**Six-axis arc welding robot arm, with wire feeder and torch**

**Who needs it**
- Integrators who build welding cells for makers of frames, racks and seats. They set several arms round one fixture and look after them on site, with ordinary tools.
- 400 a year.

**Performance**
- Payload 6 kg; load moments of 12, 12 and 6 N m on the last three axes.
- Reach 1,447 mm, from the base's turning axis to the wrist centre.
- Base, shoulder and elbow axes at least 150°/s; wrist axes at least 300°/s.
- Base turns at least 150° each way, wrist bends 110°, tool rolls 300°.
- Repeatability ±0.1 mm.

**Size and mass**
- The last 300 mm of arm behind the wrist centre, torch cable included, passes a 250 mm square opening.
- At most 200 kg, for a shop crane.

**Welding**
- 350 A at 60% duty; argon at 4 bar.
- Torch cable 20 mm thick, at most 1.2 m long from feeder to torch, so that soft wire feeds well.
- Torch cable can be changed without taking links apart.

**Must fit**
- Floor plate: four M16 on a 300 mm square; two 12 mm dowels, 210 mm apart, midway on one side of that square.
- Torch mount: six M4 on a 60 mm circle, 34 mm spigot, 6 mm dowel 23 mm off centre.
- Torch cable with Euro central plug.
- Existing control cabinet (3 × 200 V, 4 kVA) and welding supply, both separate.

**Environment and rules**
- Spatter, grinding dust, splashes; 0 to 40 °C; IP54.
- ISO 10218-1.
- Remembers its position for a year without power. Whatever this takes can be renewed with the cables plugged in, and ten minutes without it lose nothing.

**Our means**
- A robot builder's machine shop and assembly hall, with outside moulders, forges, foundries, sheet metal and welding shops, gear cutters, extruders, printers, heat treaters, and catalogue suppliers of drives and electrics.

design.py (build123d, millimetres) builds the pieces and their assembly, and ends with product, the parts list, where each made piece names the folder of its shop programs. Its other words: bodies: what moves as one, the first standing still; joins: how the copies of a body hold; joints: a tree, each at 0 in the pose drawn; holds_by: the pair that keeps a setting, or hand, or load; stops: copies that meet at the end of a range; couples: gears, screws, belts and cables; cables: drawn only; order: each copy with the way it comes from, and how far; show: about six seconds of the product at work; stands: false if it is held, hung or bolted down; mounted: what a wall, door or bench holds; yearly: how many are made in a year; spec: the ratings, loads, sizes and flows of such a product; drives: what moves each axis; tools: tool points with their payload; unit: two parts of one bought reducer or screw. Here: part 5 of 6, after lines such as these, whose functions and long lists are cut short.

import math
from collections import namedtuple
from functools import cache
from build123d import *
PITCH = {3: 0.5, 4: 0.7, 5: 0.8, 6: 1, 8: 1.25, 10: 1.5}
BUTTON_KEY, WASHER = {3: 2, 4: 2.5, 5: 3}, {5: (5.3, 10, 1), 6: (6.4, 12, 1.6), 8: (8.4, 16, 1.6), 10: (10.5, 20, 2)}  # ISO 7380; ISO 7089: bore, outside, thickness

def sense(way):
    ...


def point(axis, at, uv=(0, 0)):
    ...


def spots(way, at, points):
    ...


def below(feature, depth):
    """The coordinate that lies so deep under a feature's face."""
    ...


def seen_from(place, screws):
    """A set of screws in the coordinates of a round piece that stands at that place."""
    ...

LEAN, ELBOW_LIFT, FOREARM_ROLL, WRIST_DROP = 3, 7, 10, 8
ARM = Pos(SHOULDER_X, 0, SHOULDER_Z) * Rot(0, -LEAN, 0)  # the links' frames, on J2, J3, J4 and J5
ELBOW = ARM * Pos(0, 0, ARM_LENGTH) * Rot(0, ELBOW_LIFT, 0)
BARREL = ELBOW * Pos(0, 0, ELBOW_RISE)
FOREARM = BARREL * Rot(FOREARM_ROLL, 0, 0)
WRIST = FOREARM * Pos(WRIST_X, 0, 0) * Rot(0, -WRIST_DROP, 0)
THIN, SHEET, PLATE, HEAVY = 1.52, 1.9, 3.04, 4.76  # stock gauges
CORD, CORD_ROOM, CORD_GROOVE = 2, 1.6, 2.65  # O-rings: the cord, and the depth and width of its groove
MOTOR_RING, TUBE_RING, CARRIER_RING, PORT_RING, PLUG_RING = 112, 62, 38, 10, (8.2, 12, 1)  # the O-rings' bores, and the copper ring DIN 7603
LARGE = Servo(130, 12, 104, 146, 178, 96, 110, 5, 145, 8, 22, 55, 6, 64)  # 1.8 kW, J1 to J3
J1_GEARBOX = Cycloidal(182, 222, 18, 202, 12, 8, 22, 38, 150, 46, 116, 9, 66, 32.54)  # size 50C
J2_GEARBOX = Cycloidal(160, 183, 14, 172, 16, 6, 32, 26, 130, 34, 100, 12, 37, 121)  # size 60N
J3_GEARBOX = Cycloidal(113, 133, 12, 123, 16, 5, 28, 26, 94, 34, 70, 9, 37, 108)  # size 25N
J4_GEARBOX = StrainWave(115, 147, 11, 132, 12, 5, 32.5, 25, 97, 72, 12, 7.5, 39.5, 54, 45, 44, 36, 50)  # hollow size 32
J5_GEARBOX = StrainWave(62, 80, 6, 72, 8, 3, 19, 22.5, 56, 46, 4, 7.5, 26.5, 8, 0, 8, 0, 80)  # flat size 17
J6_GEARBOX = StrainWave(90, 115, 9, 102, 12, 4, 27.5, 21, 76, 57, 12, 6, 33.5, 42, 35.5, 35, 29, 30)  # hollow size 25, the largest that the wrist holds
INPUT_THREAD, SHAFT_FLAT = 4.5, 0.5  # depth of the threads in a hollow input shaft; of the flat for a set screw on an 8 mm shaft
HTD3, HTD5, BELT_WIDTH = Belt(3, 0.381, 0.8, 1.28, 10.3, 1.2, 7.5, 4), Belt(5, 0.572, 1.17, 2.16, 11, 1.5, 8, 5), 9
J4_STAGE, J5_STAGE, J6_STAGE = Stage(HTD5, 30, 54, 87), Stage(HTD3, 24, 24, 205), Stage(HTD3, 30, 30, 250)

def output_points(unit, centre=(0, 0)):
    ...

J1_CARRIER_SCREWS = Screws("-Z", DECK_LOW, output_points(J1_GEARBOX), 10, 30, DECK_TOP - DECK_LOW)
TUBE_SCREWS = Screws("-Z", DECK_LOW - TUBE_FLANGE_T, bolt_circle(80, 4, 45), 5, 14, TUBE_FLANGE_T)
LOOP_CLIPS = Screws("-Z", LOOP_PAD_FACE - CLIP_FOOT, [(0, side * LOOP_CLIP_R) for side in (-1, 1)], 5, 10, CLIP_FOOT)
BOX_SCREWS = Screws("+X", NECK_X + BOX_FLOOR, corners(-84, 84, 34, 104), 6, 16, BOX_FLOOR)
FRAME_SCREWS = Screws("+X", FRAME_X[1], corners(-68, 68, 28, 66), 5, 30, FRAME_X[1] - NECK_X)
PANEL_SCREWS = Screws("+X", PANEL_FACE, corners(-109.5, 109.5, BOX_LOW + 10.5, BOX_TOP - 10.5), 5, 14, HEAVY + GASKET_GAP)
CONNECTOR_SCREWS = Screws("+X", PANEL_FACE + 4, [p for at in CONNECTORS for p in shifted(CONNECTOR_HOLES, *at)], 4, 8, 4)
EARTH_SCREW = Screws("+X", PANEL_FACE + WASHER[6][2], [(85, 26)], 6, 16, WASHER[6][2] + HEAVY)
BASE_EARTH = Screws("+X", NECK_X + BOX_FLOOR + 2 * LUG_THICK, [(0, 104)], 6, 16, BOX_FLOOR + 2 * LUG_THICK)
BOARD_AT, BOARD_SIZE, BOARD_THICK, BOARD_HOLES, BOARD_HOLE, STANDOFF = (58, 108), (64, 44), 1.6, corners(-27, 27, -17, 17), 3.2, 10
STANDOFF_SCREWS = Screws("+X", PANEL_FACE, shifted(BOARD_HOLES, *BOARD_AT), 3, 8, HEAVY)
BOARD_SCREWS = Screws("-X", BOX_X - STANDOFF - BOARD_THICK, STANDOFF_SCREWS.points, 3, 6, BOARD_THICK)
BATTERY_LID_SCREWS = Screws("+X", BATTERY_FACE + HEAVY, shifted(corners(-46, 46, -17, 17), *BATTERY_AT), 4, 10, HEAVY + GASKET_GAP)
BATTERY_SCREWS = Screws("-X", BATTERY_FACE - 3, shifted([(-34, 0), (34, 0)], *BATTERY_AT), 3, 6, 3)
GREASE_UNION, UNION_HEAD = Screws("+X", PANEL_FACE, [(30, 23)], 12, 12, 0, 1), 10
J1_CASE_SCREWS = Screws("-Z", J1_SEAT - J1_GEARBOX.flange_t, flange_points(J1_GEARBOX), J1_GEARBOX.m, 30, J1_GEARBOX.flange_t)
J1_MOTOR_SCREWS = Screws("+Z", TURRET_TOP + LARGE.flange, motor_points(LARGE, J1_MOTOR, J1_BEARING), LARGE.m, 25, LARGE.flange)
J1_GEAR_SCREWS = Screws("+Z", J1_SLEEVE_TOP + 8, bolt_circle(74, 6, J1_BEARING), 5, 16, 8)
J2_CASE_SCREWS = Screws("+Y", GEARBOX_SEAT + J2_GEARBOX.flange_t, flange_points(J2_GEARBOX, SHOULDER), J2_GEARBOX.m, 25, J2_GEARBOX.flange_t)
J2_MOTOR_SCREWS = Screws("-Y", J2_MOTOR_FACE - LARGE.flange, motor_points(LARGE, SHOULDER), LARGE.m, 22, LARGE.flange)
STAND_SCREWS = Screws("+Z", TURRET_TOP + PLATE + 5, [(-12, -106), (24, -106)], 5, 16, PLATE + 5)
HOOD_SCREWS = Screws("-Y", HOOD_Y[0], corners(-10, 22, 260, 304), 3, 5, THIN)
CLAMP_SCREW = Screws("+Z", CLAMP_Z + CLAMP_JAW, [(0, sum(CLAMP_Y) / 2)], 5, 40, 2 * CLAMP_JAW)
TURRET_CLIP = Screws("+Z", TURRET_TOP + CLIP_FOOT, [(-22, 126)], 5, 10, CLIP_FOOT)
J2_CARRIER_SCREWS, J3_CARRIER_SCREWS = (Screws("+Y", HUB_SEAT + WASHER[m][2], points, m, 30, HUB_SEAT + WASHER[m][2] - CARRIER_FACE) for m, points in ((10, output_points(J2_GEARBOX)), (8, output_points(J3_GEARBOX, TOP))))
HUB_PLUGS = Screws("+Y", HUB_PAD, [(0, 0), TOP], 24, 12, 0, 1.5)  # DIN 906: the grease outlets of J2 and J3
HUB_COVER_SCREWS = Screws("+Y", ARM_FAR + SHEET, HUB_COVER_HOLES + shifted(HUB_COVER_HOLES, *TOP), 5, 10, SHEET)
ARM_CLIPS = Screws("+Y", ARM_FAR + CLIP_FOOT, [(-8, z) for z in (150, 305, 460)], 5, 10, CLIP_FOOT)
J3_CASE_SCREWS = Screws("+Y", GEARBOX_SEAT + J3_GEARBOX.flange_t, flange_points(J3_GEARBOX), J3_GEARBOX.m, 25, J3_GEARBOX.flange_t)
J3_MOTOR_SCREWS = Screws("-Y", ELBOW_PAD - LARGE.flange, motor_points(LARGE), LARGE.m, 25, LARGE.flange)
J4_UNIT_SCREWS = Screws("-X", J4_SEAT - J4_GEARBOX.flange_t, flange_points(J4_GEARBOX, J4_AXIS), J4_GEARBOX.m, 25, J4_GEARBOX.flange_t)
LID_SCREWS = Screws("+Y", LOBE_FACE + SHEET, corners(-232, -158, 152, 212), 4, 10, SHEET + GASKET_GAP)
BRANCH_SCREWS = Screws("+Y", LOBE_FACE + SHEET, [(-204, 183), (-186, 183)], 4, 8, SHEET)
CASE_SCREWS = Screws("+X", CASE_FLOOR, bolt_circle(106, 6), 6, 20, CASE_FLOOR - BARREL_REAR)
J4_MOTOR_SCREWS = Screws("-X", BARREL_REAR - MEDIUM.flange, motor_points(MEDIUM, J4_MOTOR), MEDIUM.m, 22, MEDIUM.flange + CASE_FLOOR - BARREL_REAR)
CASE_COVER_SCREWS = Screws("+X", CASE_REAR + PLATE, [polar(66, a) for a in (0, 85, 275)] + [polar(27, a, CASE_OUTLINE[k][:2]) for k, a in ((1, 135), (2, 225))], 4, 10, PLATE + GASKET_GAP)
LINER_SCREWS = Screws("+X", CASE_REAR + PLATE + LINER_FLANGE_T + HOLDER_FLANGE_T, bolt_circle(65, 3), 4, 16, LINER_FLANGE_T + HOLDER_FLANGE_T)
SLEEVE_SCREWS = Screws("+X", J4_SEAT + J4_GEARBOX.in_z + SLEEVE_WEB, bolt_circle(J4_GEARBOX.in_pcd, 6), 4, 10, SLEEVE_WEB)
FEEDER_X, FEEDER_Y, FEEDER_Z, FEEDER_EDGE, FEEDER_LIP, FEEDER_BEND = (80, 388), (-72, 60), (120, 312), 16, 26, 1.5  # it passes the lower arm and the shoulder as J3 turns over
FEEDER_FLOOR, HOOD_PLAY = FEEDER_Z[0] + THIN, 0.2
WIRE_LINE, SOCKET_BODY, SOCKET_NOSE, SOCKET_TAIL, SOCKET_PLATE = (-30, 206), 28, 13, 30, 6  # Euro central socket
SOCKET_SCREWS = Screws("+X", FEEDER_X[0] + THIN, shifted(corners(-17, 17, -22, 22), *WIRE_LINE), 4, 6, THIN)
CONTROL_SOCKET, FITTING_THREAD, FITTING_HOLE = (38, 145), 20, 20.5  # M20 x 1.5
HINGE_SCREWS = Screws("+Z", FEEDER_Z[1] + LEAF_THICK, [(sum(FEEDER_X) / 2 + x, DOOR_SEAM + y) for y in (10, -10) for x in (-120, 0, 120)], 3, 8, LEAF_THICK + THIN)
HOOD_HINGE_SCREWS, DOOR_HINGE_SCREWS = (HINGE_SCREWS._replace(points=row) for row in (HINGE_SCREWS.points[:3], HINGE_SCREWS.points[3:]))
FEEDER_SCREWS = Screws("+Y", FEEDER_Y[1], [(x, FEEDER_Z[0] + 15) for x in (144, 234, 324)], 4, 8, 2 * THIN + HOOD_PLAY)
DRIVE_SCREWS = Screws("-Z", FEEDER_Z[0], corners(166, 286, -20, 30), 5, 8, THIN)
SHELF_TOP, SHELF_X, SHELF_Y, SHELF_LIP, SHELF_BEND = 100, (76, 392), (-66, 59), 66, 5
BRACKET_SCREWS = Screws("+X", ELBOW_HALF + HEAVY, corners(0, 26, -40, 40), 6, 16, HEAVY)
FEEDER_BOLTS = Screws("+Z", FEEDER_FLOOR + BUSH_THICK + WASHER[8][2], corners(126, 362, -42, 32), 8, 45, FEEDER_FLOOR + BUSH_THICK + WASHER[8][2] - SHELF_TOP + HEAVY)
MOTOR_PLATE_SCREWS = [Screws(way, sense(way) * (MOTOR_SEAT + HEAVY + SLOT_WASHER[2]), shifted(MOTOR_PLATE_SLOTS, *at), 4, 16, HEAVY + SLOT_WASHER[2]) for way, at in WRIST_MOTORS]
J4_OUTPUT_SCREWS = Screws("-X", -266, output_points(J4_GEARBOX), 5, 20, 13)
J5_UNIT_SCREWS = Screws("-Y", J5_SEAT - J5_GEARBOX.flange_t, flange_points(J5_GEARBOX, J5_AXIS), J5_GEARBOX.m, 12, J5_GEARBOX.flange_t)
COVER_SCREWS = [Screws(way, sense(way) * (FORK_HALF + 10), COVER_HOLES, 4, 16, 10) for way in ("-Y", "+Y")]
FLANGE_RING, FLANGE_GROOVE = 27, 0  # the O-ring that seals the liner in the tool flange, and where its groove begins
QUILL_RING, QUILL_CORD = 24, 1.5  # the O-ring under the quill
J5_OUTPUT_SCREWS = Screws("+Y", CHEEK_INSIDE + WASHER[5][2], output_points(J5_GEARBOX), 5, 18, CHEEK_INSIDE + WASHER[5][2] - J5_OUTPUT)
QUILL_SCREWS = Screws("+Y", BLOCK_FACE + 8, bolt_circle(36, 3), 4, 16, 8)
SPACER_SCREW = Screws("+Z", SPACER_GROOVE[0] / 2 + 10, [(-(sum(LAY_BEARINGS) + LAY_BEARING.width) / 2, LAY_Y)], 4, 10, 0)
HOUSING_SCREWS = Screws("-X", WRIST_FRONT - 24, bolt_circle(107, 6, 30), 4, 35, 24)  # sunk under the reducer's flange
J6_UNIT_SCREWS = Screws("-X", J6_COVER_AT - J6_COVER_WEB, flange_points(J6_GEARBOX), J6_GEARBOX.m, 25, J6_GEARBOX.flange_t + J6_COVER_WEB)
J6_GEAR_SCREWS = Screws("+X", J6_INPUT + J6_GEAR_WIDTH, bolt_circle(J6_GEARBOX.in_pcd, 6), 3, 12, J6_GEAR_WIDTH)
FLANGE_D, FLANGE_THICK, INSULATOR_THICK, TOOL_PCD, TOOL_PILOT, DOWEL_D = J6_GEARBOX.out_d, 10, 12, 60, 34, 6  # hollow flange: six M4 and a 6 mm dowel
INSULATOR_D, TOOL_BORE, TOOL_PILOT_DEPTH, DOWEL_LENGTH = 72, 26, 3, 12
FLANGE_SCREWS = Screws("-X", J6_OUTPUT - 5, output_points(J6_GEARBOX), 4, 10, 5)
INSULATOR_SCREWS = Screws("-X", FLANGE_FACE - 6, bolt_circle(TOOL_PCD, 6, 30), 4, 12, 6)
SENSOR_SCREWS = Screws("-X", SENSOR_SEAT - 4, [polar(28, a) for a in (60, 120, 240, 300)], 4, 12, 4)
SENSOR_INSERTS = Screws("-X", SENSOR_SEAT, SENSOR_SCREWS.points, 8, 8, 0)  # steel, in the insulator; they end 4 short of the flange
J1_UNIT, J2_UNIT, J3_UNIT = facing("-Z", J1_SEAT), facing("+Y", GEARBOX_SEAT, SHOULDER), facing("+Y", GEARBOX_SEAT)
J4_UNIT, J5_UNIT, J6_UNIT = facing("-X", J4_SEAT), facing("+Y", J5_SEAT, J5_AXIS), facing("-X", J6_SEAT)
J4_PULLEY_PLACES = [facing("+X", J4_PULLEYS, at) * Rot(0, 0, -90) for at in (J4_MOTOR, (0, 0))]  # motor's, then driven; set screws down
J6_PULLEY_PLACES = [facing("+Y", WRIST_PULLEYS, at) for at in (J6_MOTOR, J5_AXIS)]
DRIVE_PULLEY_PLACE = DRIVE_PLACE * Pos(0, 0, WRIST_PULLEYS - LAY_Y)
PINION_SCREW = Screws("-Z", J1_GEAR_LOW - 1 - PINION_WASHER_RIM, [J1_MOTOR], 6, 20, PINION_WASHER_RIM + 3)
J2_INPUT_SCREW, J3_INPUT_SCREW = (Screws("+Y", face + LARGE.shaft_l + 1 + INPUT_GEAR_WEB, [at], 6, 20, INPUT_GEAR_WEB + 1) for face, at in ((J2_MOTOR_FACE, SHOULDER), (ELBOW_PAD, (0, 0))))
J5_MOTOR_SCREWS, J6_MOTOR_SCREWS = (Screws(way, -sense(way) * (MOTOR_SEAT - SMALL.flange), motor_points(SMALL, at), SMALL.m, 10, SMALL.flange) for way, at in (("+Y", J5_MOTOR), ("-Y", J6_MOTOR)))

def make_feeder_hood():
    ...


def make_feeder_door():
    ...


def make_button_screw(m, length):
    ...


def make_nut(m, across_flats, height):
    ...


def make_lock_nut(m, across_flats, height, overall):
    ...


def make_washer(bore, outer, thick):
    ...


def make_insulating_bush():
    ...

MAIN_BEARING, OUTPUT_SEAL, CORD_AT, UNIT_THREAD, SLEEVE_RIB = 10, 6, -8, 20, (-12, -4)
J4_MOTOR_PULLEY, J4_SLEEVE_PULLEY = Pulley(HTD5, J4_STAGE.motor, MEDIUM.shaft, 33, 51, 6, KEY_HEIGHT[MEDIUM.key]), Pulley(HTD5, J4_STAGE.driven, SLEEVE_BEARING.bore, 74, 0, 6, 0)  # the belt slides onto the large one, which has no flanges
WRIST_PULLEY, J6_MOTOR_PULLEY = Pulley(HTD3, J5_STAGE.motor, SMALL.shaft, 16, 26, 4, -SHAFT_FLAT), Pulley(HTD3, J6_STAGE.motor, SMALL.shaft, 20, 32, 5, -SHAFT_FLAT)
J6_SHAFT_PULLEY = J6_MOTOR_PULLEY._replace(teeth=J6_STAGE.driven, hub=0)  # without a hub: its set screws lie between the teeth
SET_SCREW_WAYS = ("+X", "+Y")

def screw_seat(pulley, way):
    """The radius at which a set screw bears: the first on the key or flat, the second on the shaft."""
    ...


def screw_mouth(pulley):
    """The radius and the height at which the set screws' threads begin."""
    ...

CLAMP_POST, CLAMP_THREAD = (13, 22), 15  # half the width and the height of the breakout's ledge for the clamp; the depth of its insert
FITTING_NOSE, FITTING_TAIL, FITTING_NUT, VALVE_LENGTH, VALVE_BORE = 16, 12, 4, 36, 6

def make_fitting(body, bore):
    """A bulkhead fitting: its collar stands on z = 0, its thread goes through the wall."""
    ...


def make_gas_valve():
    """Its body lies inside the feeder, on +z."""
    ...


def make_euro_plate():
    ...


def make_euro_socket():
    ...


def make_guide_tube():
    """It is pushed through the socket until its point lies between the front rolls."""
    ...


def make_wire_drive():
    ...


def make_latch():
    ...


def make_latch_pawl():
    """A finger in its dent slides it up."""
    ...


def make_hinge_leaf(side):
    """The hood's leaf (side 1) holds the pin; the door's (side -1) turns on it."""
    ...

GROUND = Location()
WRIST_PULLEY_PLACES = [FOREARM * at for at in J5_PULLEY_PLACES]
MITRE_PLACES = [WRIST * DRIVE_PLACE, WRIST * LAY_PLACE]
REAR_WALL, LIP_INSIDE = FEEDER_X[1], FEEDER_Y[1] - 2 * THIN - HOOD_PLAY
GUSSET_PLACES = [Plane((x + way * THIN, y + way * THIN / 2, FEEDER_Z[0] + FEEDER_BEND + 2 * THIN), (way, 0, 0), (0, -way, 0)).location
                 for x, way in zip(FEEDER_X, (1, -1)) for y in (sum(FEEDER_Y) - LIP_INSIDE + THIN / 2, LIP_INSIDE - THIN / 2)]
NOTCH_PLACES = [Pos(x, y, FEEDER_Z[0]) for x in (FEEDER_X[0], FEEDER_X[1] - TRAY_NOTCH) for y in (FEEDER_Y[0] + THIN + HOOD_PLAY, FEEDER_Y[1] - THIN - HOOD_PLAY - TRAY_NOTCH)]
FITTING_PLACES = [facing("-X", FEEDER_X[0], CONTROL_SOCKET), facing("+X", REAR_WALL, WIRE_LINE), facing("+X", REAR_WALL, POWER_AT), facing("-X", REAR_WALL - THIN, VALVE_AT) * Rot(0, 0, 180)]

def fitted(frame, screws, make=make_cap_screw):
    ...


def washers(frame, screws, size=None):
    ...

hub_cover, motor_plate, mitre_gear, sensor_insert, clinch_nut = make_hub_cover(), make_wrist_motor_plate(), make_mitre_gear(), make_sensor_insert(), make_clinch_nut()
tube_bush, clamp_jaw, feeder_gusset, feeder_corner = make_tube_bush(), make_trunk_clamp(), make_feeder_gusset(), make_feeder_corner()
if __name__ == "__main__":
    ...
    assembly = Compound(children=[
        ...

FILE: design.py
        *[ELBOW * at * feeder_gusset for at in GUSSET_PLACES],  # Feeder gusset
        *[ELBOW * at * feeder_corner for at in NOTCH_PLACES],  # Feeder corner
        *[ELBOW * at * make_insulating_bush() for at in spots("+Z", FEEDER_FLOOR, FEEDER_BOLTS.points)],  # Feeder bush
        *washers(ELBOW, FEEDER_BOLTS),  # Feeder bolt washer
        *fitted(ELBOW, FEEDER_BOLTS),  # Feeder bolt
        *[ELBOW * at * make_washer(*WASHER[8]) for at in spots("-Z", SHELF_TOP - HEAVY, FEEDER_BOLTS.points)],  # Feeder washer
        *[ELBOW * at * make_lock_nut(8, 13, 6.8, 9.2) for at in spots("-Z", SHELF_TOP - HEAVY - WASHER[8][2], FEEDER_BOLTS.points)],  # Feeder nut
        *[ELBOW * at * clinch_nut for at in spots("-Y", LIP_INSIDE, FEEDER_SCREWS.points)],  # Clinch nut
        ELBOW * make_wire_drive(),  # Wire drive-1
        *fitted(ELBOW, DRIVE_SCREWS),  # Wire drive screw
        ELBOW * make_euro_plate(),  # Torch socket plate-1
        ELBOW * make_euro_socket(),  # Torch socket-1
        ELBOW * make_guide_tube(),  # Wire guide tube-1
        *fitted(ELBOW, SOCKET_SCREWS),  # Torch socket screw
        ELBOW * FITTING_PLACES[0] * make_fitting(26, 12),  # Control socket-1
        ELBOW * FITTING_PLACES[1] * make_fitting(24, 4),  # Wire inlet-1
        ELBOW * FITTING_PLACES[2] * make_fitting(30, 13),  # Welding socket-1
        ELBOW * FITTING_PLACES[3] * make_gas_valve(),  # Gas valve-1
        *[ELBOW * at * Pos(0, 0, -THIN - FITTING_NUT) * make_nut(FITTING_THREAD, 24, FITTING_NUT) for at in FITTING_PLACES],  # Fitting nut
        ELBOW * make_feeder_hood(),  # Feeder hood-1
        *fitted(ELBOW, FEEDER_SCREWS, make_button_screw),  # Feeder hood screw
        ELBOW * make_hinge_leaf(1),  # Hood hinge leaf-1
        ELBOW * make_hinge_leaf(-1),  # Door hinge leaf-1
        *fitted(ELBOW, HOOD_HINGE_SCREWS, make_button_screw),  # Hood hinge screw
        *fitted(ELBOW, DOOR_HINGE_SCREWS, make_button_screw),  # Door hinge screw
        *[ELBOW * at * make_lock_nut(3, 5.5, 2.4, 4) for at in spots("-Z", FEEDER_Z[1] - THIN, HINGE_SCREWS.points)],  # Hinge nut
        ELBOW * make_feeder_door(),  # Feeder door-1
        ELBOW * make_latch(),  # Feeder latch-1
        ELBOW * make_latch_pawl(),  # Latch pawl-1
    ])

# ================================================================ the product
YELLOW, BLACK, RED = "#f7c000 paint", "#161616 paint", "#d5271c paint"
# The foundry delivers the aluminium links solution treated and aged (T6)
IRON, CAST_ALLOY, ALLOY, STEEL, GEAR_STEEL, MILD_SHEET = "ductile iron", "aluminium A356", "aluminium 6061-T6", "steel C45", "case-hardening steel 16MnCr5", "steel DC01"
SHAFT_STEEL, ACETAL, PHENOLIC, NITRILE = "alloy steel 42CrMo4", "acetal (POM)", "phenolic laminate", "rubber NBR"
MADE = {
    "Base": (IRON, YELLOW), "Connector box": (CAST_ALLOY, YELLOW), "Connector plate": (MILD_SHEET, BLACK), "Battery board": ("FR4", "green plastic"),
    "Cable tube": (STEEL, "blackened steel"), "Turret": (IRON, YELLOW), "J1 centre gear": (GEAR_STEEL, "steel"), "J1 pinion": (GEAR_STEEL, "steel"), "Pinion washer": (STEEL, "blackened steel"),
    "Junction stand": (MILD_SHEET, YELLOW), "Junction hood": (MILD_SHEET, YELLOW), "Lower arm": (CAST_ALLOY, YELLOW), "Hub cover": (MILD_SHEET, YELLOW),
    "Elbow housing": (CAST_ALLOY, YELLOW), "Junction lid": (MILD_SHEET, YELLOW), "J4 sleeve": (ALLOY, "aluminium"), "Belt case": (CAST_ALLOY, YELLOW), "J4 nut plate": (MILD_SHEET, "zinc steel"),
    "Belt cover": (ALLOY, YELLOW), "J4 liner": (ACETAL, "black plastic"), "Forearm": (CAST_ALLOY, YELLOW), "Wrist motor plate": (MILD_SHEET, "zinc steel"),
    "Near cover": (CAST_ALLOY, YELLOW), "Far cover": (CAST_ALLOY, YELLOW), "Wrist body": (CAST_ALLOY, YELLOW), "Quill": (STEEL, "blackened steel"), "J6 drive shaft": (SHAFT_STEEL, "steel"),
    "Layshaft": (GEAR_STEEL, "steel"), "Lay collar": (STEEL, "steel"), "Lay spacer": (STEEL, "steel"), "J6 housing": (ALLOY, YELLOW), "J6 gear": (GEAR_STEEL, "steel"),
    "Tool flange": (STEEL, "zinc steel"), "J6 liner": (ACETAL, "black plastic"), "Torch insulator": (PHENOLIC, "#5a3418 plastic"),
    "Feeder bracket": ("mild steel S235", "#2b2b2d paint"), "Feeder chassis": (MILD_SHEET, RED), "Feeder hood": (MILD_SHEET, RED),
    "Connector gasket": (NITRILE, "black rubber"), "Lid gasket": (NITRILE, "black rubber"), "Belt gasket": (NITRILE, "black rubber"), "Cover gasket": (NITRILE, "black rubber"),
    "Battery gasket": (NITRILE, "black rubber"), "Battery lid": (MILD_SHEET, BLACK), "Sleeve collar": (ALLOY, "aluminium"), "Liner ring": (STEEL, "blackened steel"), "Quill collar": (ALLOY, "aluminium"),
    "J6 cover": (ALLOY, YELLOW), "Bracket gusset": ("mild steel S235", "#2b2b2d paint"), "Feeder door": (MILD_SHEET, RED),
    "Tube bush": (ACETAL, "black plastic"), "Feeder gusset": (MILD_SHEET, RED), "Feeder corner": ("mild steel S235", RED), "Torch guide": ("stainless steel 304", "blackened steel"),
    "Guide holder": ("PA12", "black plastic"), "Guide nose": ("PA12", "black plastic"), "Lead saddle": ("PA12", "black plastic"),
}
CAP, BUTTON, GRUB = "ISO4762", "ISO7380", "ISO4026"
# The reducers' screws are of class 12.9. Every screw and set screw that has no lock nut goes in with medium thread locker, except those that earth.
SCREWS = {  # name: the set, its standard, the frame that it is given in, the body that it turns with
    "Connector box screw": (BOX_SCREWS, CAP, GROUND, "base"), "Connector plate screw": (PANEL_SCREWS, CAP, GROUND, "base"),
    "Connector screw": (CONNECTOR_SCREWS, CAP, GROUND, "base"), "Earth screw": (EARTH_SCREW, CAP, GROUND, "base"), "Standoff screw": (STANDOFF_SCREWS, CAP, GROUND, "base"),
    "Base earth screw": (BASE_EARTH, CAP, GROUND, "base"), "Board screw": (BOARD_SCREWS, CAP, GROUND, "base"), "Battery screw": (BATTERY_SCREWS, CAP, GROUND, "base"), "Cable tube screw": (TUBE_SCREWS, CAP, GROUND, "base"),
    "J1 carrier screw": (J1_CARRIER_SCREWS, CAP, GROUND, "base"), "J1 case screw": (J1_CASE_SCREWS, CAP, GROUND, "turret"), "J1 gear screw": (J1_GEAR_SCREWS, CAP, GROUND, "J1 gear"),
    "Pinion screw": (PINION_SCREW, CAP, GROUND, "J1 rotor"), "J1 motor screw": (J1_MOTOR_SCREWS, CAP, GROUND, "turret"), "Stand screw": (STAND_SCREWS, CAP, GROUND, "turret"),

    "Junction hood screw": (HOOD_SCREWS, BUTTON, GROUND, "turret"), "Turret clip screw": (TURRET_CLIP, CAP, GROUND, "turret"), "J2 case screw": (J2_CASE_SCREWS, CAP, GROUND, "turret"),
    "J2 motor screw": (J2_MOTOR_SCREWS, CAP, GROUND, "turret"), "J2 input screw": (J2_INPUT_SCREW, CAP, GROUND, "J2 rotor"), "J2 carrier screw": (J2_CARRIER_SCREWS, CAP, ARM, "lower arm"),
    "J3 carrier screw": (J3_CARRIER_SCREWS, CAP, ARM, "lower arm"), "Hub cover screw": (HUB_COVER_SCREWS, BUTTON, ARM, "lower arm"), "Arm clip screw": (ARM_CLIPS, CAP, ARM, "lower arm"),
    "J3 case screw": (J3_CASE_SCREWS, CAP, ELBOW, "elbow"), "J3 motor screw": (J3_MOTOR_SCREWS, CAP, ELBOW, "elbow"), "J3 input screw": (J3_INPUT_SCREW, CAP, ELBOW, "J3 rotor"),
    "Elbow junction screw": (BRANCH_SCREWS, BUTTON, ELBOW, "elbow"), "Junction lid screw": (LID_SCREWS, BUTTON, ELBOW, "elbow"), "J4 reducer screw": (J4_UNIT_SCREWS, CAP, ELBOW, "elbow"),
    "Sleeve screw": (SLEEVE_SCREWS, CAP, BARREL, "J4 sleeve"), "Belt case screw": (CASE_SCREWS, CAP, BARREL, "elbow"), "J4 motor screw": (J4_MOTOR_SCREWS, CAP, BARREL, "elbow"),
    "Belt cover screw": (CASE_COVER_SCREWS, CAP, BARREL, "elbow"), "Liner screw": (LINER_SCREWS, CAP, BARREL, "elbow"), "Forearm screw": (J4_OUTPUT_SCREWS, CAP, FOREARM, "forearm"),
    "J5 motor screw": (J5_MOTOR_SCREWS, CAP, FOREARM, "forearm"), "J6 motor screw": (J6_MOTOR_SCREWS, CAP, FOREARM, "forearm"), "J5 plate screw": (MOTOR_PLATE_SCREWS[0], CAP, FOREARM, "forearm"),
    "J6 plate screw": (MOTOR_PLATE_SCREWS[1], CAP, FOREARM, "forearm"), "J5 reducer screw": (J5_UNIT_SCREWS, CAP, FOREARM, "forearm"), "Near cover screw": (COVER_SCREWS[0], CAP, FOREARM, "forearm"),
    "Far cover screw": (COVER_SCREWS[1], CAP, FOREARM, "forearm"), "Wrist screw": (J5_OUTPUT_SCREWS, CAP, WRIST, "wrist"), "Quill screw": (QUILL_SCREWS, CAP, WRIST, "wrist"),
    "Spacer screw": (SPACER_SCREW, GRUB, WRIST, "wrist"), "J6 housing screw": (HOUSING_SCREWS, CAP, WRIST, "wrist"), "J6 reducer screw": (J6_UNIT_SCREWS, CAP, WRIST, "wrist"),
    "J6 gear screw": (J6_GEAR_SCREWS, CAP, WRIST, "J6 input"), "Flange screw": (FLANGE_SCREWS, CAP, WRIST, "flange"), "Insulator screw": (INSULATOR_SCREWS, CAP, WRIST, "flange"),
    "Sensor screw": (SENSOR_SCREWS, CAP, WRIST, "flange"), "Bracket screw": (BRACKET_SCREWS, CAP, ELBOW, "elbow"), "Feeder bolt": (FEEDER_BOLTS, CAP, ELBOW, "elbow"),
    "Wire drive screw": (DRIVE_SCREWS, CAP, ELBOW, "elbow"), "Torch socket screw": (SOCKET_SCREWS, CAP, ELBOW, "elbow"), "Feeder hood screw": (FEEDER_SCREWS, BUTTON, ELBOW, "elbow"),
    "Hood hinge screw": (HOOD_HINGE_SCREWS, BUTTON, ELBOW, "elbow"), "Door hinge screw": (DOOR_HINGE_SCREWS, BUTTON, ELBOW, "door"), "Battery lid screw": (BATTERY_LID_SCREWS, CAP, GROUND, "base"),
    "Cable frame screw": (FRAME_SCREWS, CAP, GROUND, "base"), "Loop clip screw": (LOOP_CLIPS, CAP, GROUND, "base"), "Trunk clamp screw": (CLAMP_SCREW, CAP, GROUND, "turret"),
}


def xyz(vector):
    return [round(c, 5) for c in vector]


def spot(frame, x=0, y=0, z=0):
    return xyz((frame * Pos(x, y, z)).position)


def heading(frame, way):
    local = point(way, sense(way)) if isinstance(way, str) else Vector(way).normalized()
    return xyz((frame * Pos(local)).position - frame.position)


def threads(way, at, points, d, depth, pitch=None, male=False):
    return [{"male": male, "d": d, "pitch": pitch or PITCH[d], "from": xyz(point(way, at, uv)), "to": xyz(point(way, at - sense(way) * depth, uv))} for uv in points]


def threads_for(screws, depth):
    return threads(screws.way, below(screws, screws.grip), screws.points, screws.m, depth)


def stem(d, length, pitch=None):
    return threads("+Z", 0, [(0, 0)], d, length, pitch, True)


def bought(name, material, finish, grams, tapped=None, **more):
    return {"bought": name, "material": material, "finish": finish, "grams": grams, **({"threads": tapped} if tapped else {}), **more}


def servo_pieces(name, sold_as, grams, tapped=None):
    parts = (("stator", "aluminium", BLACK), ("rotor", "steel", "steel"), ("brake", "steel", BLACK), ("encoder", "aluminium", BLACK), ("plug", "PA6", "black plastic"), ("socket", "zinc", BLACK),
             ("encoder plug", "PA6", "black plastic"), ("encoder socket", "zinc", BLACK))
    return {f"{name} {part}": bought(sold_as, material, finish, g, tapped if part == "rotor" else None) for (part, material, finish), g in zip(parts, grams)}


def cycloidal_pieces(joint, size, rated, unit, screws, grams, input_threads=None):
    sold_as = f"cycloidal reducer size {size}, {unit.ratio} to 1, {rated} N m, with main bearings, seal and input gear"
    parts = (("reducer case", "alloy steel", "steel", None), ("reducer carrier", "alloy steel", "steel", threads("+Z", unit.out, output_points(unit), screws.m, UNIT_THREAD)), ("reducer input", "alloy steel", "steel", input_threads),
             ("main bearing", "bearing steel", "steel", None), ("output seal", "rubber NBR", "black rubber", None), ("O-ring", "rubber NBR", "black rubber", None))
    return {f"{joint} {part}": bought(sold_as, material, finish, g, tapped) for (part, material, finish, tapped), g in zip(parts, grams)}


def strain_wave_pieces(joint, size, rated, unit, screws, grams, input_screws=None, seals="sealed"):
    sold_as = f"strain wave reducer size {size}, {unit.ratio} to 1, {rated} N m, {seals}, with crossed roller output bearing"
    parts = (("reducer housing", None), ("flexspline", threads("+Z", unit.out_z, output_points(unit), screws.m, unit.out_thread)), ("wave generator", input_screws and threads_for(input_screws, INPUT_THREAD)), ("output bearing", None), ("O-ring", None))
    return {f"{joint} {part}": bought(sold_as, *((NITRILE, "black rubber") if part == "O-ring" else ("alloy steel", "steel")), g, tapped) for (part, tapped), g in zip(parts, grams)}


def bearing_pieces(name, sold_as, grams):
    return {f"{name} bearing {ring} ring": bought(sold_as, "bearing steel", "steel", g) for ring, g in zip(("outer", "inner"), grams)}


def pulley_piece(pulley, grams):
    belt, (mouth, height) = pulley.belt, screw_mouth(pulley)
    tapped = [thread for way in SET_SCREW_WAYS for thread in threads(way, mouth, [(0, height)], belt.screw, mouth - max(pulley.bore / 2, screw_seat(pulley, way)))]
    form = ", without hub" * (not pulley.hub) + ", without flanges" * (not pulley.flange)
    return bought(f"timing pulley HTD {belt.pitch}M, {pulley.teeth} teeth, {BELT_WIDTH} mm belt, bore {pulley.bore}{form}", "aluminium 6061", "aluminium", grams, tapped)


def belt_piece(stage, grams):
    name = f"timing belt round-tooth {stage.belt.pitch} mm, {BELT_WIDTH} wide, endless, {stage.teeth * stage.belt.pitch} long, {stage.teeth} teeth"
    return bought(name, "rubber", "black rubber", grams, flexible=True)


LATCH, HINGE = "snap-in slide latch 24 x 30 with sprung, clip-on pawl", "piano hinge 32 x 1, 300 long, steel"
TORCH, EURO_SOCKET, FITTING = "robot MIG torch 350 A, air-cooled, with collision sensor and endless rotary coupling", "Euro central torch socket with insulating plate", stem(FITTING_THREAD, FITTING_TAIL, 1.5)
PIECES = {
    **{name: {"folder": name.lower().replace(" ", "_"), "material": material, "finish": finish} for name, (material, finish) in MADE.items()},
    **{name: {"bought": f"{standard} M{screws.m}x{screws.length}"} for name, (screws, standard, _, _) in SCREWS.items()},
    **servo_pieces("Large motor", "AC servo motor 1.8 kW, 5.7 N m, 3000 rpm (4500 at most), 130 mm frame, IP65, with shaft seal, 24 V brake, absolute encoder, 30 A power plug and encoder plug", (3900, 1700, 1400, 300, 60, 30, 45, 20), threads("-Z", -LARGE.shaft_l, [(0, 0)], 6, 18)),
    **servo_pieces("J4 motor", "AC servo motor 400 W, 1.27 N m, 3000 rpm (6000 at most), 60 mm frame, IP65, with 24 V brake, absolute encoder and plug", (800, 320, 420, 70, 10)),
    **servo_pieces("Wrist motor", "AC servo motor 150 W, 0.48 N m, 3000 rpm (6000 at most), 40 mm frame, with shaft flat, 24 V brake, absolute encoder and plug", (400, 135, 220, 35, 5)),
    **cycloidal_pieces("J1", "50C", 490, J1_GEARBOX, J1_CARRIER_SCREWS, (5000, 8000, 520, 470, 80, 3), threads_for(seen_from(J1_UNIT, J1_GEAR_SCREWS), 12)),
    **cycloidal_pieces("J2", "60N", 600, J2_GEARBOX, J2_CARRIER_SCREWS, (2600, 5200, 340, 360, 50, 2)),
    **cycloidal_pieces("J3", "25N", 245, J3_GEARBOX, J3_CARRIER_SCREWS, (1100, 1950, 450, 130, 20, 1.5)),
    **strain_wave_pieces("J4", "32 hollow", 76, J4_GEARBOX, J4_OUTPUT_SCREWS, (2700, 900, 700, 65), seen_from(J4_UNIT, SLEEVE_SCREWS)),
    **strain_wave_pieces("J5", "17 flat", 22, J5_GEARBOX, J5_OUTPUT_SCREWS, (290, 240, 70, 35)),
    **strain_wave_pieces("J6", "25 hollow", 27, J6_GEARBOX, FLANGE_SCREWS, (1370, 420, 200, 58, 1), seen_from(J6_UNIT, J6_GEAR_SCREWS), "sealed, with non-contact seals on the input shaft"),
    **bearing_pieces("Sleeve", "thin section bearing 60 x 78 x 10, radial, 11.4 kN, sealed, clearance C3", (60, 45)),
    **bearing_pieces("Wrist", "thin section bearing 50 x 65 x 7, radial, 6.1 kN, sealed, clearance C3", (30, 21)),
    **{f"{name} bearing {ring} ring": {"bought": f"BEARING {size}"} for name, size in (("Shaft", 698), ("Lay", 6000)) for ring in ("outer", "inner")},
    "J4 motor pulley": pulley_piece(J4_MOTOR_PULLEY, 70), "J4 sleeve pulley": pulley_piece(J4_SLEEVE_PULLEY, 130), "Wrist pulley": pulley_piece(WRIST_PULLEY, 14), "J6 motor pulley": pulley_piece(J6_MOTOR_PULLEY, 25),
    "J6 shaft pulley": pulley_piece(J6_SHAFT_PULLEY, 19), "J4 belt": belt_piece(J4_STAGE, 14), "J5 belt": belt_piece(J5_STAGE, 12), "J6 belt": belt_piece(J6_STAGE, 14),
    **{name: {"bought": f"{GRUB} M{pulley.belt.screw}x{pulley.screw}"} for name, pulley in (("J4 set screw", J4_MOTOR_PULLEY), ("Wrist set screw", WRIST_PULLEY), ("J6 set screw", J6_MOTOR_PULLEY))},
    "Mitre gear": bought("mitre gear module 1, 20 teeth, bore 6, hardened teeth, cross-drilled hub", "alloy steel", "steel", 13),
    "Mitre pin": bought("slotted spring pin ISO 8752 2 x 10, heavy duty, 2.82 kN", "spring steel", "blackened steel", 0.15),
    "Wrist seal": bought("rotary shaft seal 28 x 35 x 4, single lip, nbr", NITRILE, "black rubber", 3),
    "Motor O-ring": {"bought": f"ORING {MOTOR_RING}x{CORD}"}, "Tube O-ring": {"bought": f"ORING {TUBE_RING}x{CORD}"}, "Flange O-ring": {"bought": f"ORING {FLANGE_RING}x{CORD}"},
    "Carrier O-ring": {"bought": f"ORING {CARRIER_RING}x{CORD}"}, "Port O-ring": {"bought": f"ORING {PORT_RING}x{CORD}"}, "Wrist O-ring": bought("O-ring 96 x 2, nbr", NITRILE, "black rubber", 1.2),
    "Plug ring": bought("flat sealing ring DIN 7603 8 x 12 x 1, copper, for M8", "copper", "copper", 0.54),
    **{name: bought("taper screw plug DIN906 M8x1, steel, hexagon socket 4", "steel", "blackened steel", 2.5, stem(8, 8, 1)) for name in ("Key hole plug", "Wrist grease plug")},
    "Hub plug": bought("taper screw plug DIN906 M24x1.5, steel, hexagon socket 12", "steel", "blackened steel", 35, stem(HUB_PLUGS.m, HUB_PLUGS.length, HUB_PLUGS.fine)),
    "Grease elbow": bought("push-in swivel elbow M8x1, for 8 mm hose", "brass", "brass", 22, stem(8, 8, 1)),
    "Grease union": bought("push-in bulkhead union M12x1, for 8 mm hose, female M8x1", "brass", "brass", 22, stem(GREASE_UNION.m, GREASE_UNION.length, 1) + threads("+Z", UNION_HEAD, [(0, 0)], 8, UNION_HEAD, 1)),
    "Sensor insert": bought("key-locking threaded insert, M4 in M8, 8 long, steel", "steel", "zinc steel", 2.2, stem(SENSOR_INSERTS.m, SENSOR_INSERTS.length) + threads("+Z", 0, [(0, 0)], SENSOR_SCREWS.m, SENSOR_INSERTS.length)),
    "Lead grommet": bought("split rubber grommet for an 18 mm hole, 18 x 7, 4.5 mm wall", NITRILE, "black rubber", 2.2),
    "Tube seal": bought("rotary shaft seal 60 x 80 x 8, type A, nbr", "rubber NBR", "black rubber", 39),
    "Grease plug": bought("screw plug DIN908 M8x1, steel, hexagon socket 4", "steel", "zinc steel", 5, stem(8, 8, 1)),
    "J1 stop pin": bought("ground dowel pin 20 m6 x 50, 42CrMo4 quenched and tempered", SHAFT_STEEL, "steel", 121), "J1 buffer": bought("polyurethane buffer sleeve 30 x 18, for a 20 mm pin", "TPU", "black rubber", 8.5),
    "Arm stop pin": bought("ground dowel pin 20 m6 x 45, 42CrMo4 quenched and tempered", SHAFT_STEEL, "steel", 109), "Arm buffer": bought("polyurethane buffer sleeve 36 x 13, for a 20 mm pin", "TPU", "black rubber", 11),
    "J2 rear buffer": bought("polyurethane buffer sleeve 30 x 13, for a 20 mm pin", "TPU", "black rubber", 6),
    "Trunk grommet": bought("split cable entry grommet, square, for one 20 mm cable", NITRILE, "black rubber", 9), "Branch grommet": bought("split cable entry grommet, square, for six cables", NITRILE, "black rubber", 12),
    "Harness clip": bought("cushioned harness clamp 20 mm, for M5", "steel", "zinc steel", 12),
    "Power connector": bought("heavy-duty connector 10B, bulkhead housing with modular pin insert and earth contact, IP65, 690 V 40 A on nine pins, and twelve pins for 10 A", "aluminium", "#3a3a3c paint", 190),
    "Base connector": bought("heavy-duty connector 10B, bulkhead housing with 42-way socket insert and earth contact, IP65, 250 V 10 A", "aluminium", "#3a3a3c paint", 160),
    "Battery pack": bought("encoder battery pack 3.6 V 5.2 Ah, lithium thionyl chloride, fused, with lead and plug", "ABS", "black plastic", 50),
    "Memory capacitor": bought("coin supercapacitor 0.47 F, 5.5 V", "steel", "black plastic", 3),
    "Standoff": bought("hexagon standoff M3 x 10, female-female, 5.5 across flats, brass", "brass", "brass", 1.6, threads("+Z", STANDOFF, [(0, 0)], 3, STANDOFF)),
    "Turret junction": bought("potted harness breakout, 2 trunks to 5 leads in moulded boots, whose cores run through unbroken", "PA6", "grey plastic", 310, threads_for(CLAMP_SCREW, CLAMP_THREAD)),
    "Trunk clamp": bought("ribbed jaw of a twin cable clamp, for 19 and 17 mm, M5", "PA6", "black plastic", 8),
    "Cable frame": bought("split cable entry frame 150 x 56 with strain relief inserts for 19, 17 and 8 mm", "PA6", "black plastic", 120),
    "Lead tie": bought("cable tie 4.8 x 160, heat stabilised", "PA6", "black plastic", 0.8, flexible=True),
    "Motor plate washer": bought("thick washer DIN 7349 for M4, 4.3 x 12 x 1.6, 200 HV", "steel", "zinc steel", 1.2),
    "Quill seal": bought("rotary shaft seal 8 x 16 x 5, single lip, nbr", NITRILE, "black rubber", 1.5), "Quill O-ring": {"bought": f"ORING {QUILL_RING}x{QUILL_CORD}"},
    "Bore cap": bought("gearbox end cap 24 x 4, nbr on a steel cup", NITRILE, "black rubber", 3),
    "Elbow junction": bought("potted harness breakout, 1 trunk to 6 leads, whose cores run through unbroken", "PA6", "grey plastic", 70, threads_for(BRANCH_SCREWS, 10)),
    **{f"{name} washer": {"bought": f"ISO7089 M{m}"} for name, m in (("Earth", 6), ("J2 carrier", 10), ("J3 carrier", 8), ("Feeder bolt", 8), ("Feeder", 8), ("Forearm", 5), ("Wrist", 5))},
    "Earth nut": {"bought": "ISO7040 M6"}, "Hinge nut": {"bought": "ISO10511 M3"}, "Feeder nut": {"bought": "ISO7040 M8"}, "Clinch nut": {"bought": "CLINCH M4"}, "Liner nut": {"bought": "CLINCH M4"},
    "Earth terminal": bought("crimp ring terminal for M6, insulated, 2.5 mm2", "copper", "blue plastic", 1.5),
    "Flange dowel": {"bought": f"ISO2338 {DOWEL_D}x{DOWEL_LENGTH}"},
    "Feeder spacer": bought("insulating spacer 22 x 20 for M8, glass-filled nylon", "PA6-GF30", "#c9c4b4 plastic", 9),
    "Feeder bush": bought("insulating shoulder washer for M8, 18 x 11, glass-filled nylon", "PA6-GF30", "#c9c4b4 plastic", 0.8),
    "Wire drive": bought("four-roll wire drive on an insulating base, with gear motor 24 V 80 W", "aluminium", "#4a4a4c paint", 2300, threads_for(DRIVE_SCREWS, 8)),
    "Torch socket plate": bought(EURO_SOCKET, "PA6", "black plastic", 25, threads_for(SOCKET_SCREWS, SOCKET_PLATE)), "Torch socket": bought(EURO_SOCKET, "brass", "brass", 170),
    "Control socket": bought("circular bulkhead socket M20, 7-way, 5 A", "zinc", BLACK, 25, FITTING), "Wire inlet": bought("insulated quick coupling M20 for wire conduit", "PA6", "black plastic", 20, FITTING),
    "Welding socket": bought("welding cable bulkhead socket 35-50, insulated, M20, 350 A", "PA6", "black plastic", 80, FITTING),
    "Gas valve": bought("gas solenoid valve 24 V 6 W with M20 bulkhead inlet", "brass", "brass", 160, FITTING),
    "Fitting nut": bought("thin panel nut M20x1.5, hexagon 24, 4 thick, brass", "brass", "brass", 6, threads("+Z", FITTING_NUT, [(0, 0)], FITTING_THREAD, FITTING_NUT, 1.5)),
    "Wire guide tube": bought("wire guide tube 5 x 2 for a Euro socket, cut to length", "brass", "brass", 17),
    **{f"{name} hinge leaf": bought(HINGE, "steel", "zinc steel", grams) for name, grams in (("Hood", 66), ("Door", 47))},
    "Feeder latch": bought(LATCH, "PA6", "black plastic", 4, flexible=True), "Latch pawl": bought(LATCH, "PA6", "black plastic", 0.7),
    "Collision sensor": bought(TORCH, "aluminium", "#55565a paint", 480), "Torch holder": bought(TORCH, "aluminium", "#6a6b6e paint", 260), "Torch collar": bought(TORCH, "PA6", "black plastic", 50),
    "Torch neck": bought(TORCH, "copper", "#3c3c3e paint", 230), "Torch nozzle": bought(TORCH, "copper", "#8c8c8c paint", 80), "Torch swivel": bought(TORCH, "brass", "brass", 195),
}


def one(*names):
    return [f"{name}-1" for name in names]


def some(name, *numbers):
    return [f"{name}-{n}" for n in numbers]


def every(name, count=None):
    return some(name, *range(1, (count or len(SCREWS[name][0].points)) + 1))


def casing(name, n=1):
    """What stands still of the n-th motor of a size."""
    leads = ("socket", "plug", "encoder socket", "encoder plug") if name == "Large motor" else ("plug",)
    return [f"{name} {part}-{n}" for part in ("stator", "brake", "encoder", *leads)]


def motor(name, n=1):
    return casing(name, n) + some(f"{name} rotor", n)


def cycloidal_case(joint):
    return one(f"{joint} reducer case", f"{joint} output seal", f"{joint} O-ring") + every(f"{joint} main bearing", 2)


def cycloidal(joint):
    return cycloidal_case(joint) + one(f"{joint} reducer carrier", f"{joint} reducer input")


def strain_wave(joint):
    return one(*[f"{joint} {part}" for part in ("reducer housing", "output bearing", "flexspline", "wave generator")])


def rings(name, n=1):
    return [f"{name} bearing {ring} ring-{n}" for ring in ("outer", "inner")]


BODIES = {
    "base": one("Base", "J1 reducer carrier"),
    "turret": one("Turret", "Tube seal", "Junction stand", "Turret junction", "Junction hood", "Harness clip") + cycloidal_case("J1") + cycloidal_case("J2") + casing("Large motor", 1) + casing("Large motor", 2)
    + some("Grease plug", 1, 3, 4) + some("Plug ring", 1, 3, 4) + every("Motor O-ring", 2) + every("Arm stop pin", 2) + one("J2 rear buffer", "Arm buffer") + every("Trunk clamp", 2),
    "J1 gear": one("J1 reducer input", "J1 centre gear"),
    "J1 rotor": one("Large motor rotor", "J1 pinion", "Pinion washer"),
    "J2 rotor": ["Large motor rotor-2", "J2 reducer input-1"],
    "lower arm": one("Lower arm", "J2 reducer carrier", "J3 reducer carrier") + every("Carrier O-ring", 2) + every("Hub plug", 2) + every("Hub cover", 2) + some("Harness clip", 2, 3, 4)
    + every("J2 carrier washer", J2_GEARBOX.out_n) + every("J3 carrier washer", J3_GEARBOX.out_n),
    "J3 rotor": ["Large motor rotor-3", "J3 reducer input-1"],
    "elbow": one("Elbow housing", "Junction lid", "Elbow junction", "J4 reducer housing", "J4 output bearing", "Belt case", "Sleeve bearing outer ring", "J4 nut plate", "J4 belt", "Belt cover", "J4 liner",
                 "Feeder bracket", "Feeder chassis", "Wire drive", "Torch socket plate", "Torch socket", "Control socket", "Wire inlet", "Welding socket", "Gas valve", "Feeder hood", "Lid gasket", "Belt gasket",
                 "Bracket gusset", "Wire guide tube", "Hood hinge leaf", "Trunk grommet", "Branch grommet", "Guide holder", "Torch guide", "Lead saddle", "Lead tie", "Guide nose")
    + cycloidal_case("J3") + casing("Large motor", 3) + casing("J4 motor") + some("Grease plug", 5) + some("Plug ring", 5) + some("Motor O-ring", 3) + some("Arm stop pin", 3, 4) + some("Arm buffer", 2, 3)
    + every("Hinge nut", 3) + every("Clinch nut", 3) + every("Liner nut", 3) + every("Key hole plug", 2)
    + [copy for name in ("Feeder spacer", "Feeder bush", "Feeder bolt washer", "Feeder washer", "Feeder nut", "Fitting nut", "Feeder gusset", "Feeder corner") for copy in every(name, 4)],
    "door": one("Feeder door", "Door hinge leaf", "Feeder latch") + some("Hinge nut", 4, 5, 6),
    "pawl": one("Latch pawl"),
    "J4 rotor": one("J4 motor rotor", "J4 motor pulley") + some("J4 set screw", 1, 2),
    "J4 sleeve": one("J4 sleeve", "J4 wave generator", "Sleeve bearing inner ring", "Sleeve collar", "J4 sleeve pulley") + some("J4 set screw", 3, 4),
    "forearm": one("Forearm", "J4 flexspline", "J5 belt", "J6 belt", "J5 reducer housing", "J5 output bearing", "Wrist bearing outer ring", "Near cover", "Far cover", "Liner ring")
    + casing("Wrist motor", 1) + casing("Wrist motor", 2) + every("Wrist motor plate", 2) + every("Motor plate washer", 4) + every("Cover gasket", 2) + every("Lead grommet", 2) + every("Forearm washer", J4_GEARBOX.out_n),
    "J5 rotor": one("Wrist motor rotor", "Wrist pulley") + some("Wrist set screw", 1, 2),
    "J5 input": ["J5 wave generator-1", "Wrist pulley-2"] + some("Wrist set screw", 3, 4),
    "J6 rotor": ["Wrist motor rotor-2", "J6 motor pulley-1"] + every("J6 set screw", 2),
    "wrist": one("Wrist body", "Wrist seal", "J5 flexspline", "Quill", "Wrist bearing inner ring", "Lay spacer", "J6 housing", "J6 reducer housing", "J6 output bearing", "J6 O-ring", "J6 cover", "Quill collar", "Wrist O-ring",
                 "Quill seal", "Quill O-ring", "Bore cap")
    + every("Shaft bearing outer ring", 2) + every("Lay bearing outer ring", 2) + every("Wrist washer", J5_GEARBOX.out_n) + every("Wrist grease plug", 2),
    "J6 shaft": ["J6 drive shaft-1", "Mitre gear-1", "Mitre pin-1", "J6 shaft pulley-1"] + some("J6 set screw", 3, 4) + every("Shaft bearing inner ring", 2),
    "layshaft": ["Layshaft-1", "Mitre gear-2", "Mitre pin-2", "Lay collar-1"] + every("Lay bearing inner ring", 2),
    "J6 input": one("J6 wave generator", "J6 gear"),
    "flange": one("Tool flange", "Flange O-ring", "J6 flexspline", "J6 liner", "Torch insulator", "Collision sensor", "Torch holder", "Torch collar", "Torch neck", "Torch nozzle") + every("Flange dowel", 2) + every("Sensor insert", 4),
    "swivel": one("Torch swivel"),
}
for screw_name, (_, _, _, carried_by) in SCREWS.items():
    BODIES[carried_by] += every(screw_name)


def hinge(name, on, moves, frame, way, at=(0, 0), **more):
    return {"name": name, "type": "hinge", "on": on, "moves": moves, "at": spot(frame, *point(way, 0, at)), "axis": heading(frame, way), **more}


def spindle(name, on, frame, way, at=(0, 0)):
    return hinge(name, on, name, frame, way, at)


def put(copies, frame=GROUND, way=None, travel=0):
    return {"put": copies if isinstance(copies, list) else one(copies), **({"from": heading(frame, way), "travel": travel} if way else {})}


def screw_in(name, beyond=2):
    screws, _, frame, _ = SCREWS[name]
    return put(every(name), frame, screws.way, screws.length + beyond)


def group(name, *steps):
    return {"group": name, "steps": list(steps)}


def belt_on(name):
    return {"put": one(name), "in_place": "wound"}


def pulley_on(pulley, screws, place):
    return [put([pulley], place, "+Z", 25), *[put([screw], place, way, 8) for screw, way in zip(screws, SET_SCREW_WAYS)]]


def plugs_in(frame, way, travel, *numbers):
    return [put(some(name, *numbers), frame, way, travel) for name in ("Plug ring", "Grease plug")]


def wrist_drive(joint, n, way, *pulley):
    return [group(f"{joint} motor", put(motor("Wrist motor", n)), put(some("Wrist motor plate", n), FOREARM, way, 30), screw_in(f"{joint} motor screw"), *pulley_on(*pulley)),
            put([f"@{joint} motor"], FOREARM, way, 130), belt_on(f"{joint} belt"),  # the belt goes on with the motor slid forward
            put(some("Motor plate washer", 2 * n - 1, 2 * n), FOREARM, way, 5), screw_in(f"{joint} plate screw")]


ORDER = [
    put("Base"), put("J1 stop pin", GROUND, "+Z", 60), put("J1 buffer", GROUND, "+Z", 45), put("Port O-ring", GROUND, "+Z", 80),
    group("J1 reducer", put(cycloidal("J1")), put("J1 centre gear", GROUND, "+Z", 20), screw_in("J1 gear screw")),
    group("turret", put("Turret"), put("Tube seal", GROUND, "-Z", 110), put(["@J1 reducer"], GROUND, "-Z", 80), screw_in("J1 case screw")),
    group("cable tube", put("Cable tube"), put("Tube O-ring", GROUND, "+Z", 160), put("Tube bush", GROUND, "-Z", 90), put(["Tube bush-2"], GROUND, "+Z", 90)),
    put(["@turret"], GROUND, "+Z", 110), screw_in("J1 carrier screw"), put(["@cable tube"], GROUND, "-Z", 260), screw_in("Cable tube screw"), put("Grease elbow", GROUND, "-Z", 95),
    group("J1 motor", put(motor("Large motor", 1)), put("J1 pinion", GROUND, "-Z", 60), put("Pinion washer", GROUND, "-Z", 10), screw_in("Pinion screw")),
    put("Motor O-ring", GROUND, "+Z", 10), put(["@J1 motor"], GROUND, "+Z", 100), screw_in("J1 motor screw"), *plugs_in(GROUND, "+Z", 20, 1),
    put(cycloidal("J2"), GROUND, "+Y", 80), screw_in("J2 case screw"), *plugs_in(GROUND, "-Y", 45, 3, 4), put(["Motor O-ring-2"], GROUND, "-Y", 35),
    put(motor("Large motor", 2), GROUND, "-Y", 100), screw_in("J2 motor screw"), screw_in("J2 input screw"),
    put(some("Arm stop pin", 1, 2), GROUND, "+Y", 30), put(one("J2 rear buffer", "Arm buffer"), GROUND, "+Y", 15),
    group("lower arm", put("Lower arm"), put(every("Carrier O-ring", 2), ARM, "-Y", 10), put(every("Hub plug", 2), ARM, "+Y", 50)),
    put(["@lower arm"], GROUND, "+Y", 40), put(every("J2 carrier washer", J2_GEARBOX.out_n), ARM, "+Y", 40), screw_in("J2 carrier screw"),

    group("J4 reducer", put(strain_wave("J4")), put("J4 sleeve", BARREL, "+X", 15), screw_in("Sleeve screw")),
    group("belt cover", put("Belt cover"), put(every("Liner nut", 3), BARREL, "-X", 5)),
    *[group(name, put(name), put(some("J4 set screw", n), BARREL * place, "+Y", 15)) for name, n, place in zip(("J4 motor pulley", "J4 sleeve pulley"), (2, 4), J4_PULLEY_PLACES)],
    group("torch guide", put("Guide holder"), put("Torch guide", BARREL, "-X", 20)),  # the wrist motors' leads go through holder and liner ahead of it, with their plugs on
    group("elbow junction", put("Junction lid"), put("Elbow junction", ELBOW, "-Y", 10), screw_in("Elbow junction screw")),
    group("elbow", put("Elbow housing"), put(cycloidal("J3"), ELBOW, "+Y", 100), screw_in("J3 case screw"), put(["Motor O-ring-3"], ELBOW, "-Y", 10),
          put(motor("Large motor", 3), ELBOW, "-Y", 70), screw_in("J3 motor screw"), screw_in("J3 input screw"), *plugs_in(ELBOW, "-Z", 20, 5),
          put(some("Arm stop pin", 3, 4), ELBOW, "+Y", 30), put(some("Arm buffer", 2, 3), ELBOW, "+Y", 15), put(["@J4 reducer"], BARREL, "-X", 220), screw_in("J4 reducer screw"),
          put("Belt case", BARREL, "+X", 50), screw_in("Belt case screw"), put(rings("Sleeve"), BARREL, "+X", 50), put("Sleeve collar", BARREL, "+X", 40),
          {"put": motor("J4 motor"), "path": [spot(Rot(0, ELBOW_LIFT - LEAN, 0), *move) for move in ((-5, 0), (0, -10), (-27, 0), (0, -70))]}, put("J4 nut plate", BARREL, "+X", 40),
          put(["@J4 motor pulley"], BARREL, "+X", 35), put(["@J4 sleeve pulley"], BARREL, "+X", 35), put(some("J4 set screw", 1, 3), BARREL, "-Z", 60),  # the second screws are tightened there too, a quarter turn on
          put(every("Key hole plug", 2), BARREL, "-Z", 15), belt_on("J4 belt"), screw_in("J4 motor screw", 120), put("Belt gasket", BARREL, "+X", 10), put(["@belt cover"], BARREL, "+X", 10), screw_in("Belt cover screw"),
          put("J4 liner", BARREL, "+X", 225), put(["@torch guide"], BARREL, "+X", 400), screw_in("Liner screw")),
    put(["@elbow"], ELBOW, "-Y", 40), put(every("J3 carrier washer", J3_GEARBOX.out_n), ARM, "+Y", 40), screw_in("J3 carrier screw"), put(every("Hub cover", 2), ARM, "+Y", 10), screw_in("Hub cover screw"),
    group("forearm", put("Forearm"), put("Liner ring", FOREARM, "+X", 15)),
    put(["@forearm"], FOREARM, "-X", 185), put(every("Forearm washer", J4_GEARBOX.out_n), FOREARM, "-X", 22), screw_in("Forearm screw"), put(every("Lead grommet", 2), FOREARM, "-Z", 12),
    put("Lead saddle", BARREL, "-X", 180), {"put": one("Lead tie"), "in_place": "tied"}, put("Guide nose", BARREL, "-X", 20),

    group("layshaft", put("Layshaft"), put(rings("Lay", 2), WRIST, "+X", 50), put("Lay spacer", WRIST, "+X", 40), put(rings("Lay", 1), WRIST, "+X", 25), put("Lay collar", WRIST, "+X", 20),
          put(["Mitre gear-2"], WRIST, "+X", 15), put(["Mitre pin-2"], MITRE_PLACES[1], "+X", 15)),
    group("wrist", put("Wrist body"), put("Bore cap", WRIST, "+Y", 45), put("Wrist seal", WRIST, "-X", 25), put(["@layshaft"], WRIST, "-X", 75), screw_in("Spacer screw"), put(every("Wrist grease plug", 2), WRIST, "+Z", 15)),
    put(["@wrist"], WRIST, "-X", 110),
    group("J5 reducer", put(strain_wave("J5")), *pulley_on("Wrist pulley-2", some("Wrist set screw", 3, 4), WRIST_PULLEY_PLACES[1])),
    put(["@J5 reducer"], FOREARM, "-Y", 50), screw_in("J5 reducer screw"), put(every("Wrist washer", J5_GEARBOX.out_n), WRIST, "+Y", 20), screw_in("Wrist screw"),
    group("drive shaft", put("J6 drive shaft"), put(rings("Shaft", 2), WRIST, "-Y", 35)),
    group("quill", put("Quill"), put(rings("Wrist"), WRIST, "-Y", 20), put("Quill collar", WRIST, "-Y", 15), put("Quill seal", WRIST, "-Y", 20),
          put(["@drive shaft"], WRIST, "+Y", 35), put(rings("Shaft", 1), WRIST, "-Y", 20),  # the shaft's end stands on the anvil, and a sleeve presses the inner ring on
          put("Mitre gear", WRIST, "-Y", 15), put("Mitre pin", MITRE_PLACES[0], "+X", 35)),
    put("Quill O-ring", WRIST, "+Y", 30), put(["@quill"], WRIST, "+Y", 45), screw_in("Quill screw"), *pulley_on("J6 shaft pulley-1", some("J6 set screw", 3, 4), WRIST * DRIVE_PULLEY_PLACE),
    put("Wrist O-ring", WRIST, "-X", 10), put("J6 housing", WRIST, "-X", 10), screw_in("J6 housing screw"),
    group("J6 reducer", put(strain_wave("J6") + one("J6 O-ring")), put("J6 gear", WRIST, "+X", 10), screw_in("J6 gear screw")),
    put(["@J6 reducer"], WRIST, "-X", 65), put("J6 cover", WRIST, "-X", 15), screw_in("J6 reducer screw"),

    *wrist_drive("J5", 1, "-Y", "Wrist pulley-1", some("Wrist set screw", 1, 2), WRIST_PULLEY_PLACES[0]), *wrist_drive("J6", 2, "+Y", "J6 motor pulley-1", every("J6 set screw", 2), FOREARM * J6_PULLEY_PLACES[0]),
    put("Cover gasket", FOREARM, "-Y", 20), put("Near cover", FOREARM, "-Y", 20), screw_in("Near cover screw"), put(["Cover gasket-2"], FOREARM, "+Y", 20), put("Far cover", FOREARM, "+Y", 20), screw_in("Far cover screw"),
    group("tool flange", put("Tool flange"), put("Flange dowel", WRIST, "-X", 10), put("Flange O-ring", WRIST, "-X", 25)),
    put(["@tool flange"], WRIST, "-X", 10), screw_in("Flange screw"), put("J6 liner", WRIST, "-X", 95),
    group("insulator", put("Torch insulator"), put(every("Sensor insert", 4), WRIST, "-X", 10), put(["Flange dowel-2"], WRIST, "-X", 10)), put(["@insulator"], WRIST, "-X", 12), screw_in("Insulator screw"),
    put(one("Collision sensor", "Torch holder", "Torch swivel", "Torch collar", "Torch neck", "Torch nozzle"), WRIST, "-X", 10), screw_in("Sensor screw"),

    put("Junction stand", GROUND, "+Z", 15), put("Turret junction", GROUND, "+Z", 15), screw_in("Stand screw"),  # the trunks go down the J1 tube with bare crimp contacts, which then snap into the base's connectors
    put("Trunk clamp", GROUND, "+Z", 35), put(["Trunk clamp-2"], GROUND, "+Z", 25), screw_in("Trunk clamp screw"), put("Junction hood", GROUND, "-Y", 110), screw_in("Junction hood screw"),
    put("Harness clip", GROUND, "+Z", 15), screw_in("Turret clip screw"), put(some("Harness clip", 2, 3, 4), ARM, "+Y", 10), screw_in("Arm clip screw"),
    put(one("Trunk grommet", "Branch grommet"), ELBOW, "+Y", 35), put("Lid gasket", ELBOW, "+Y", 10), put(["@elbow junction"], ELBOW, "+Y", 70), screw_in("Junction lid screw"),
    put("Connector box", GROUND, "+X", 10), screw_in("Connector box screw"), put(["Earth terminal-2"], GROUND, "+X", 115), put(["Earth terminal-3"], GROUND, "+X", 115), screw_in("Base earth screw"),
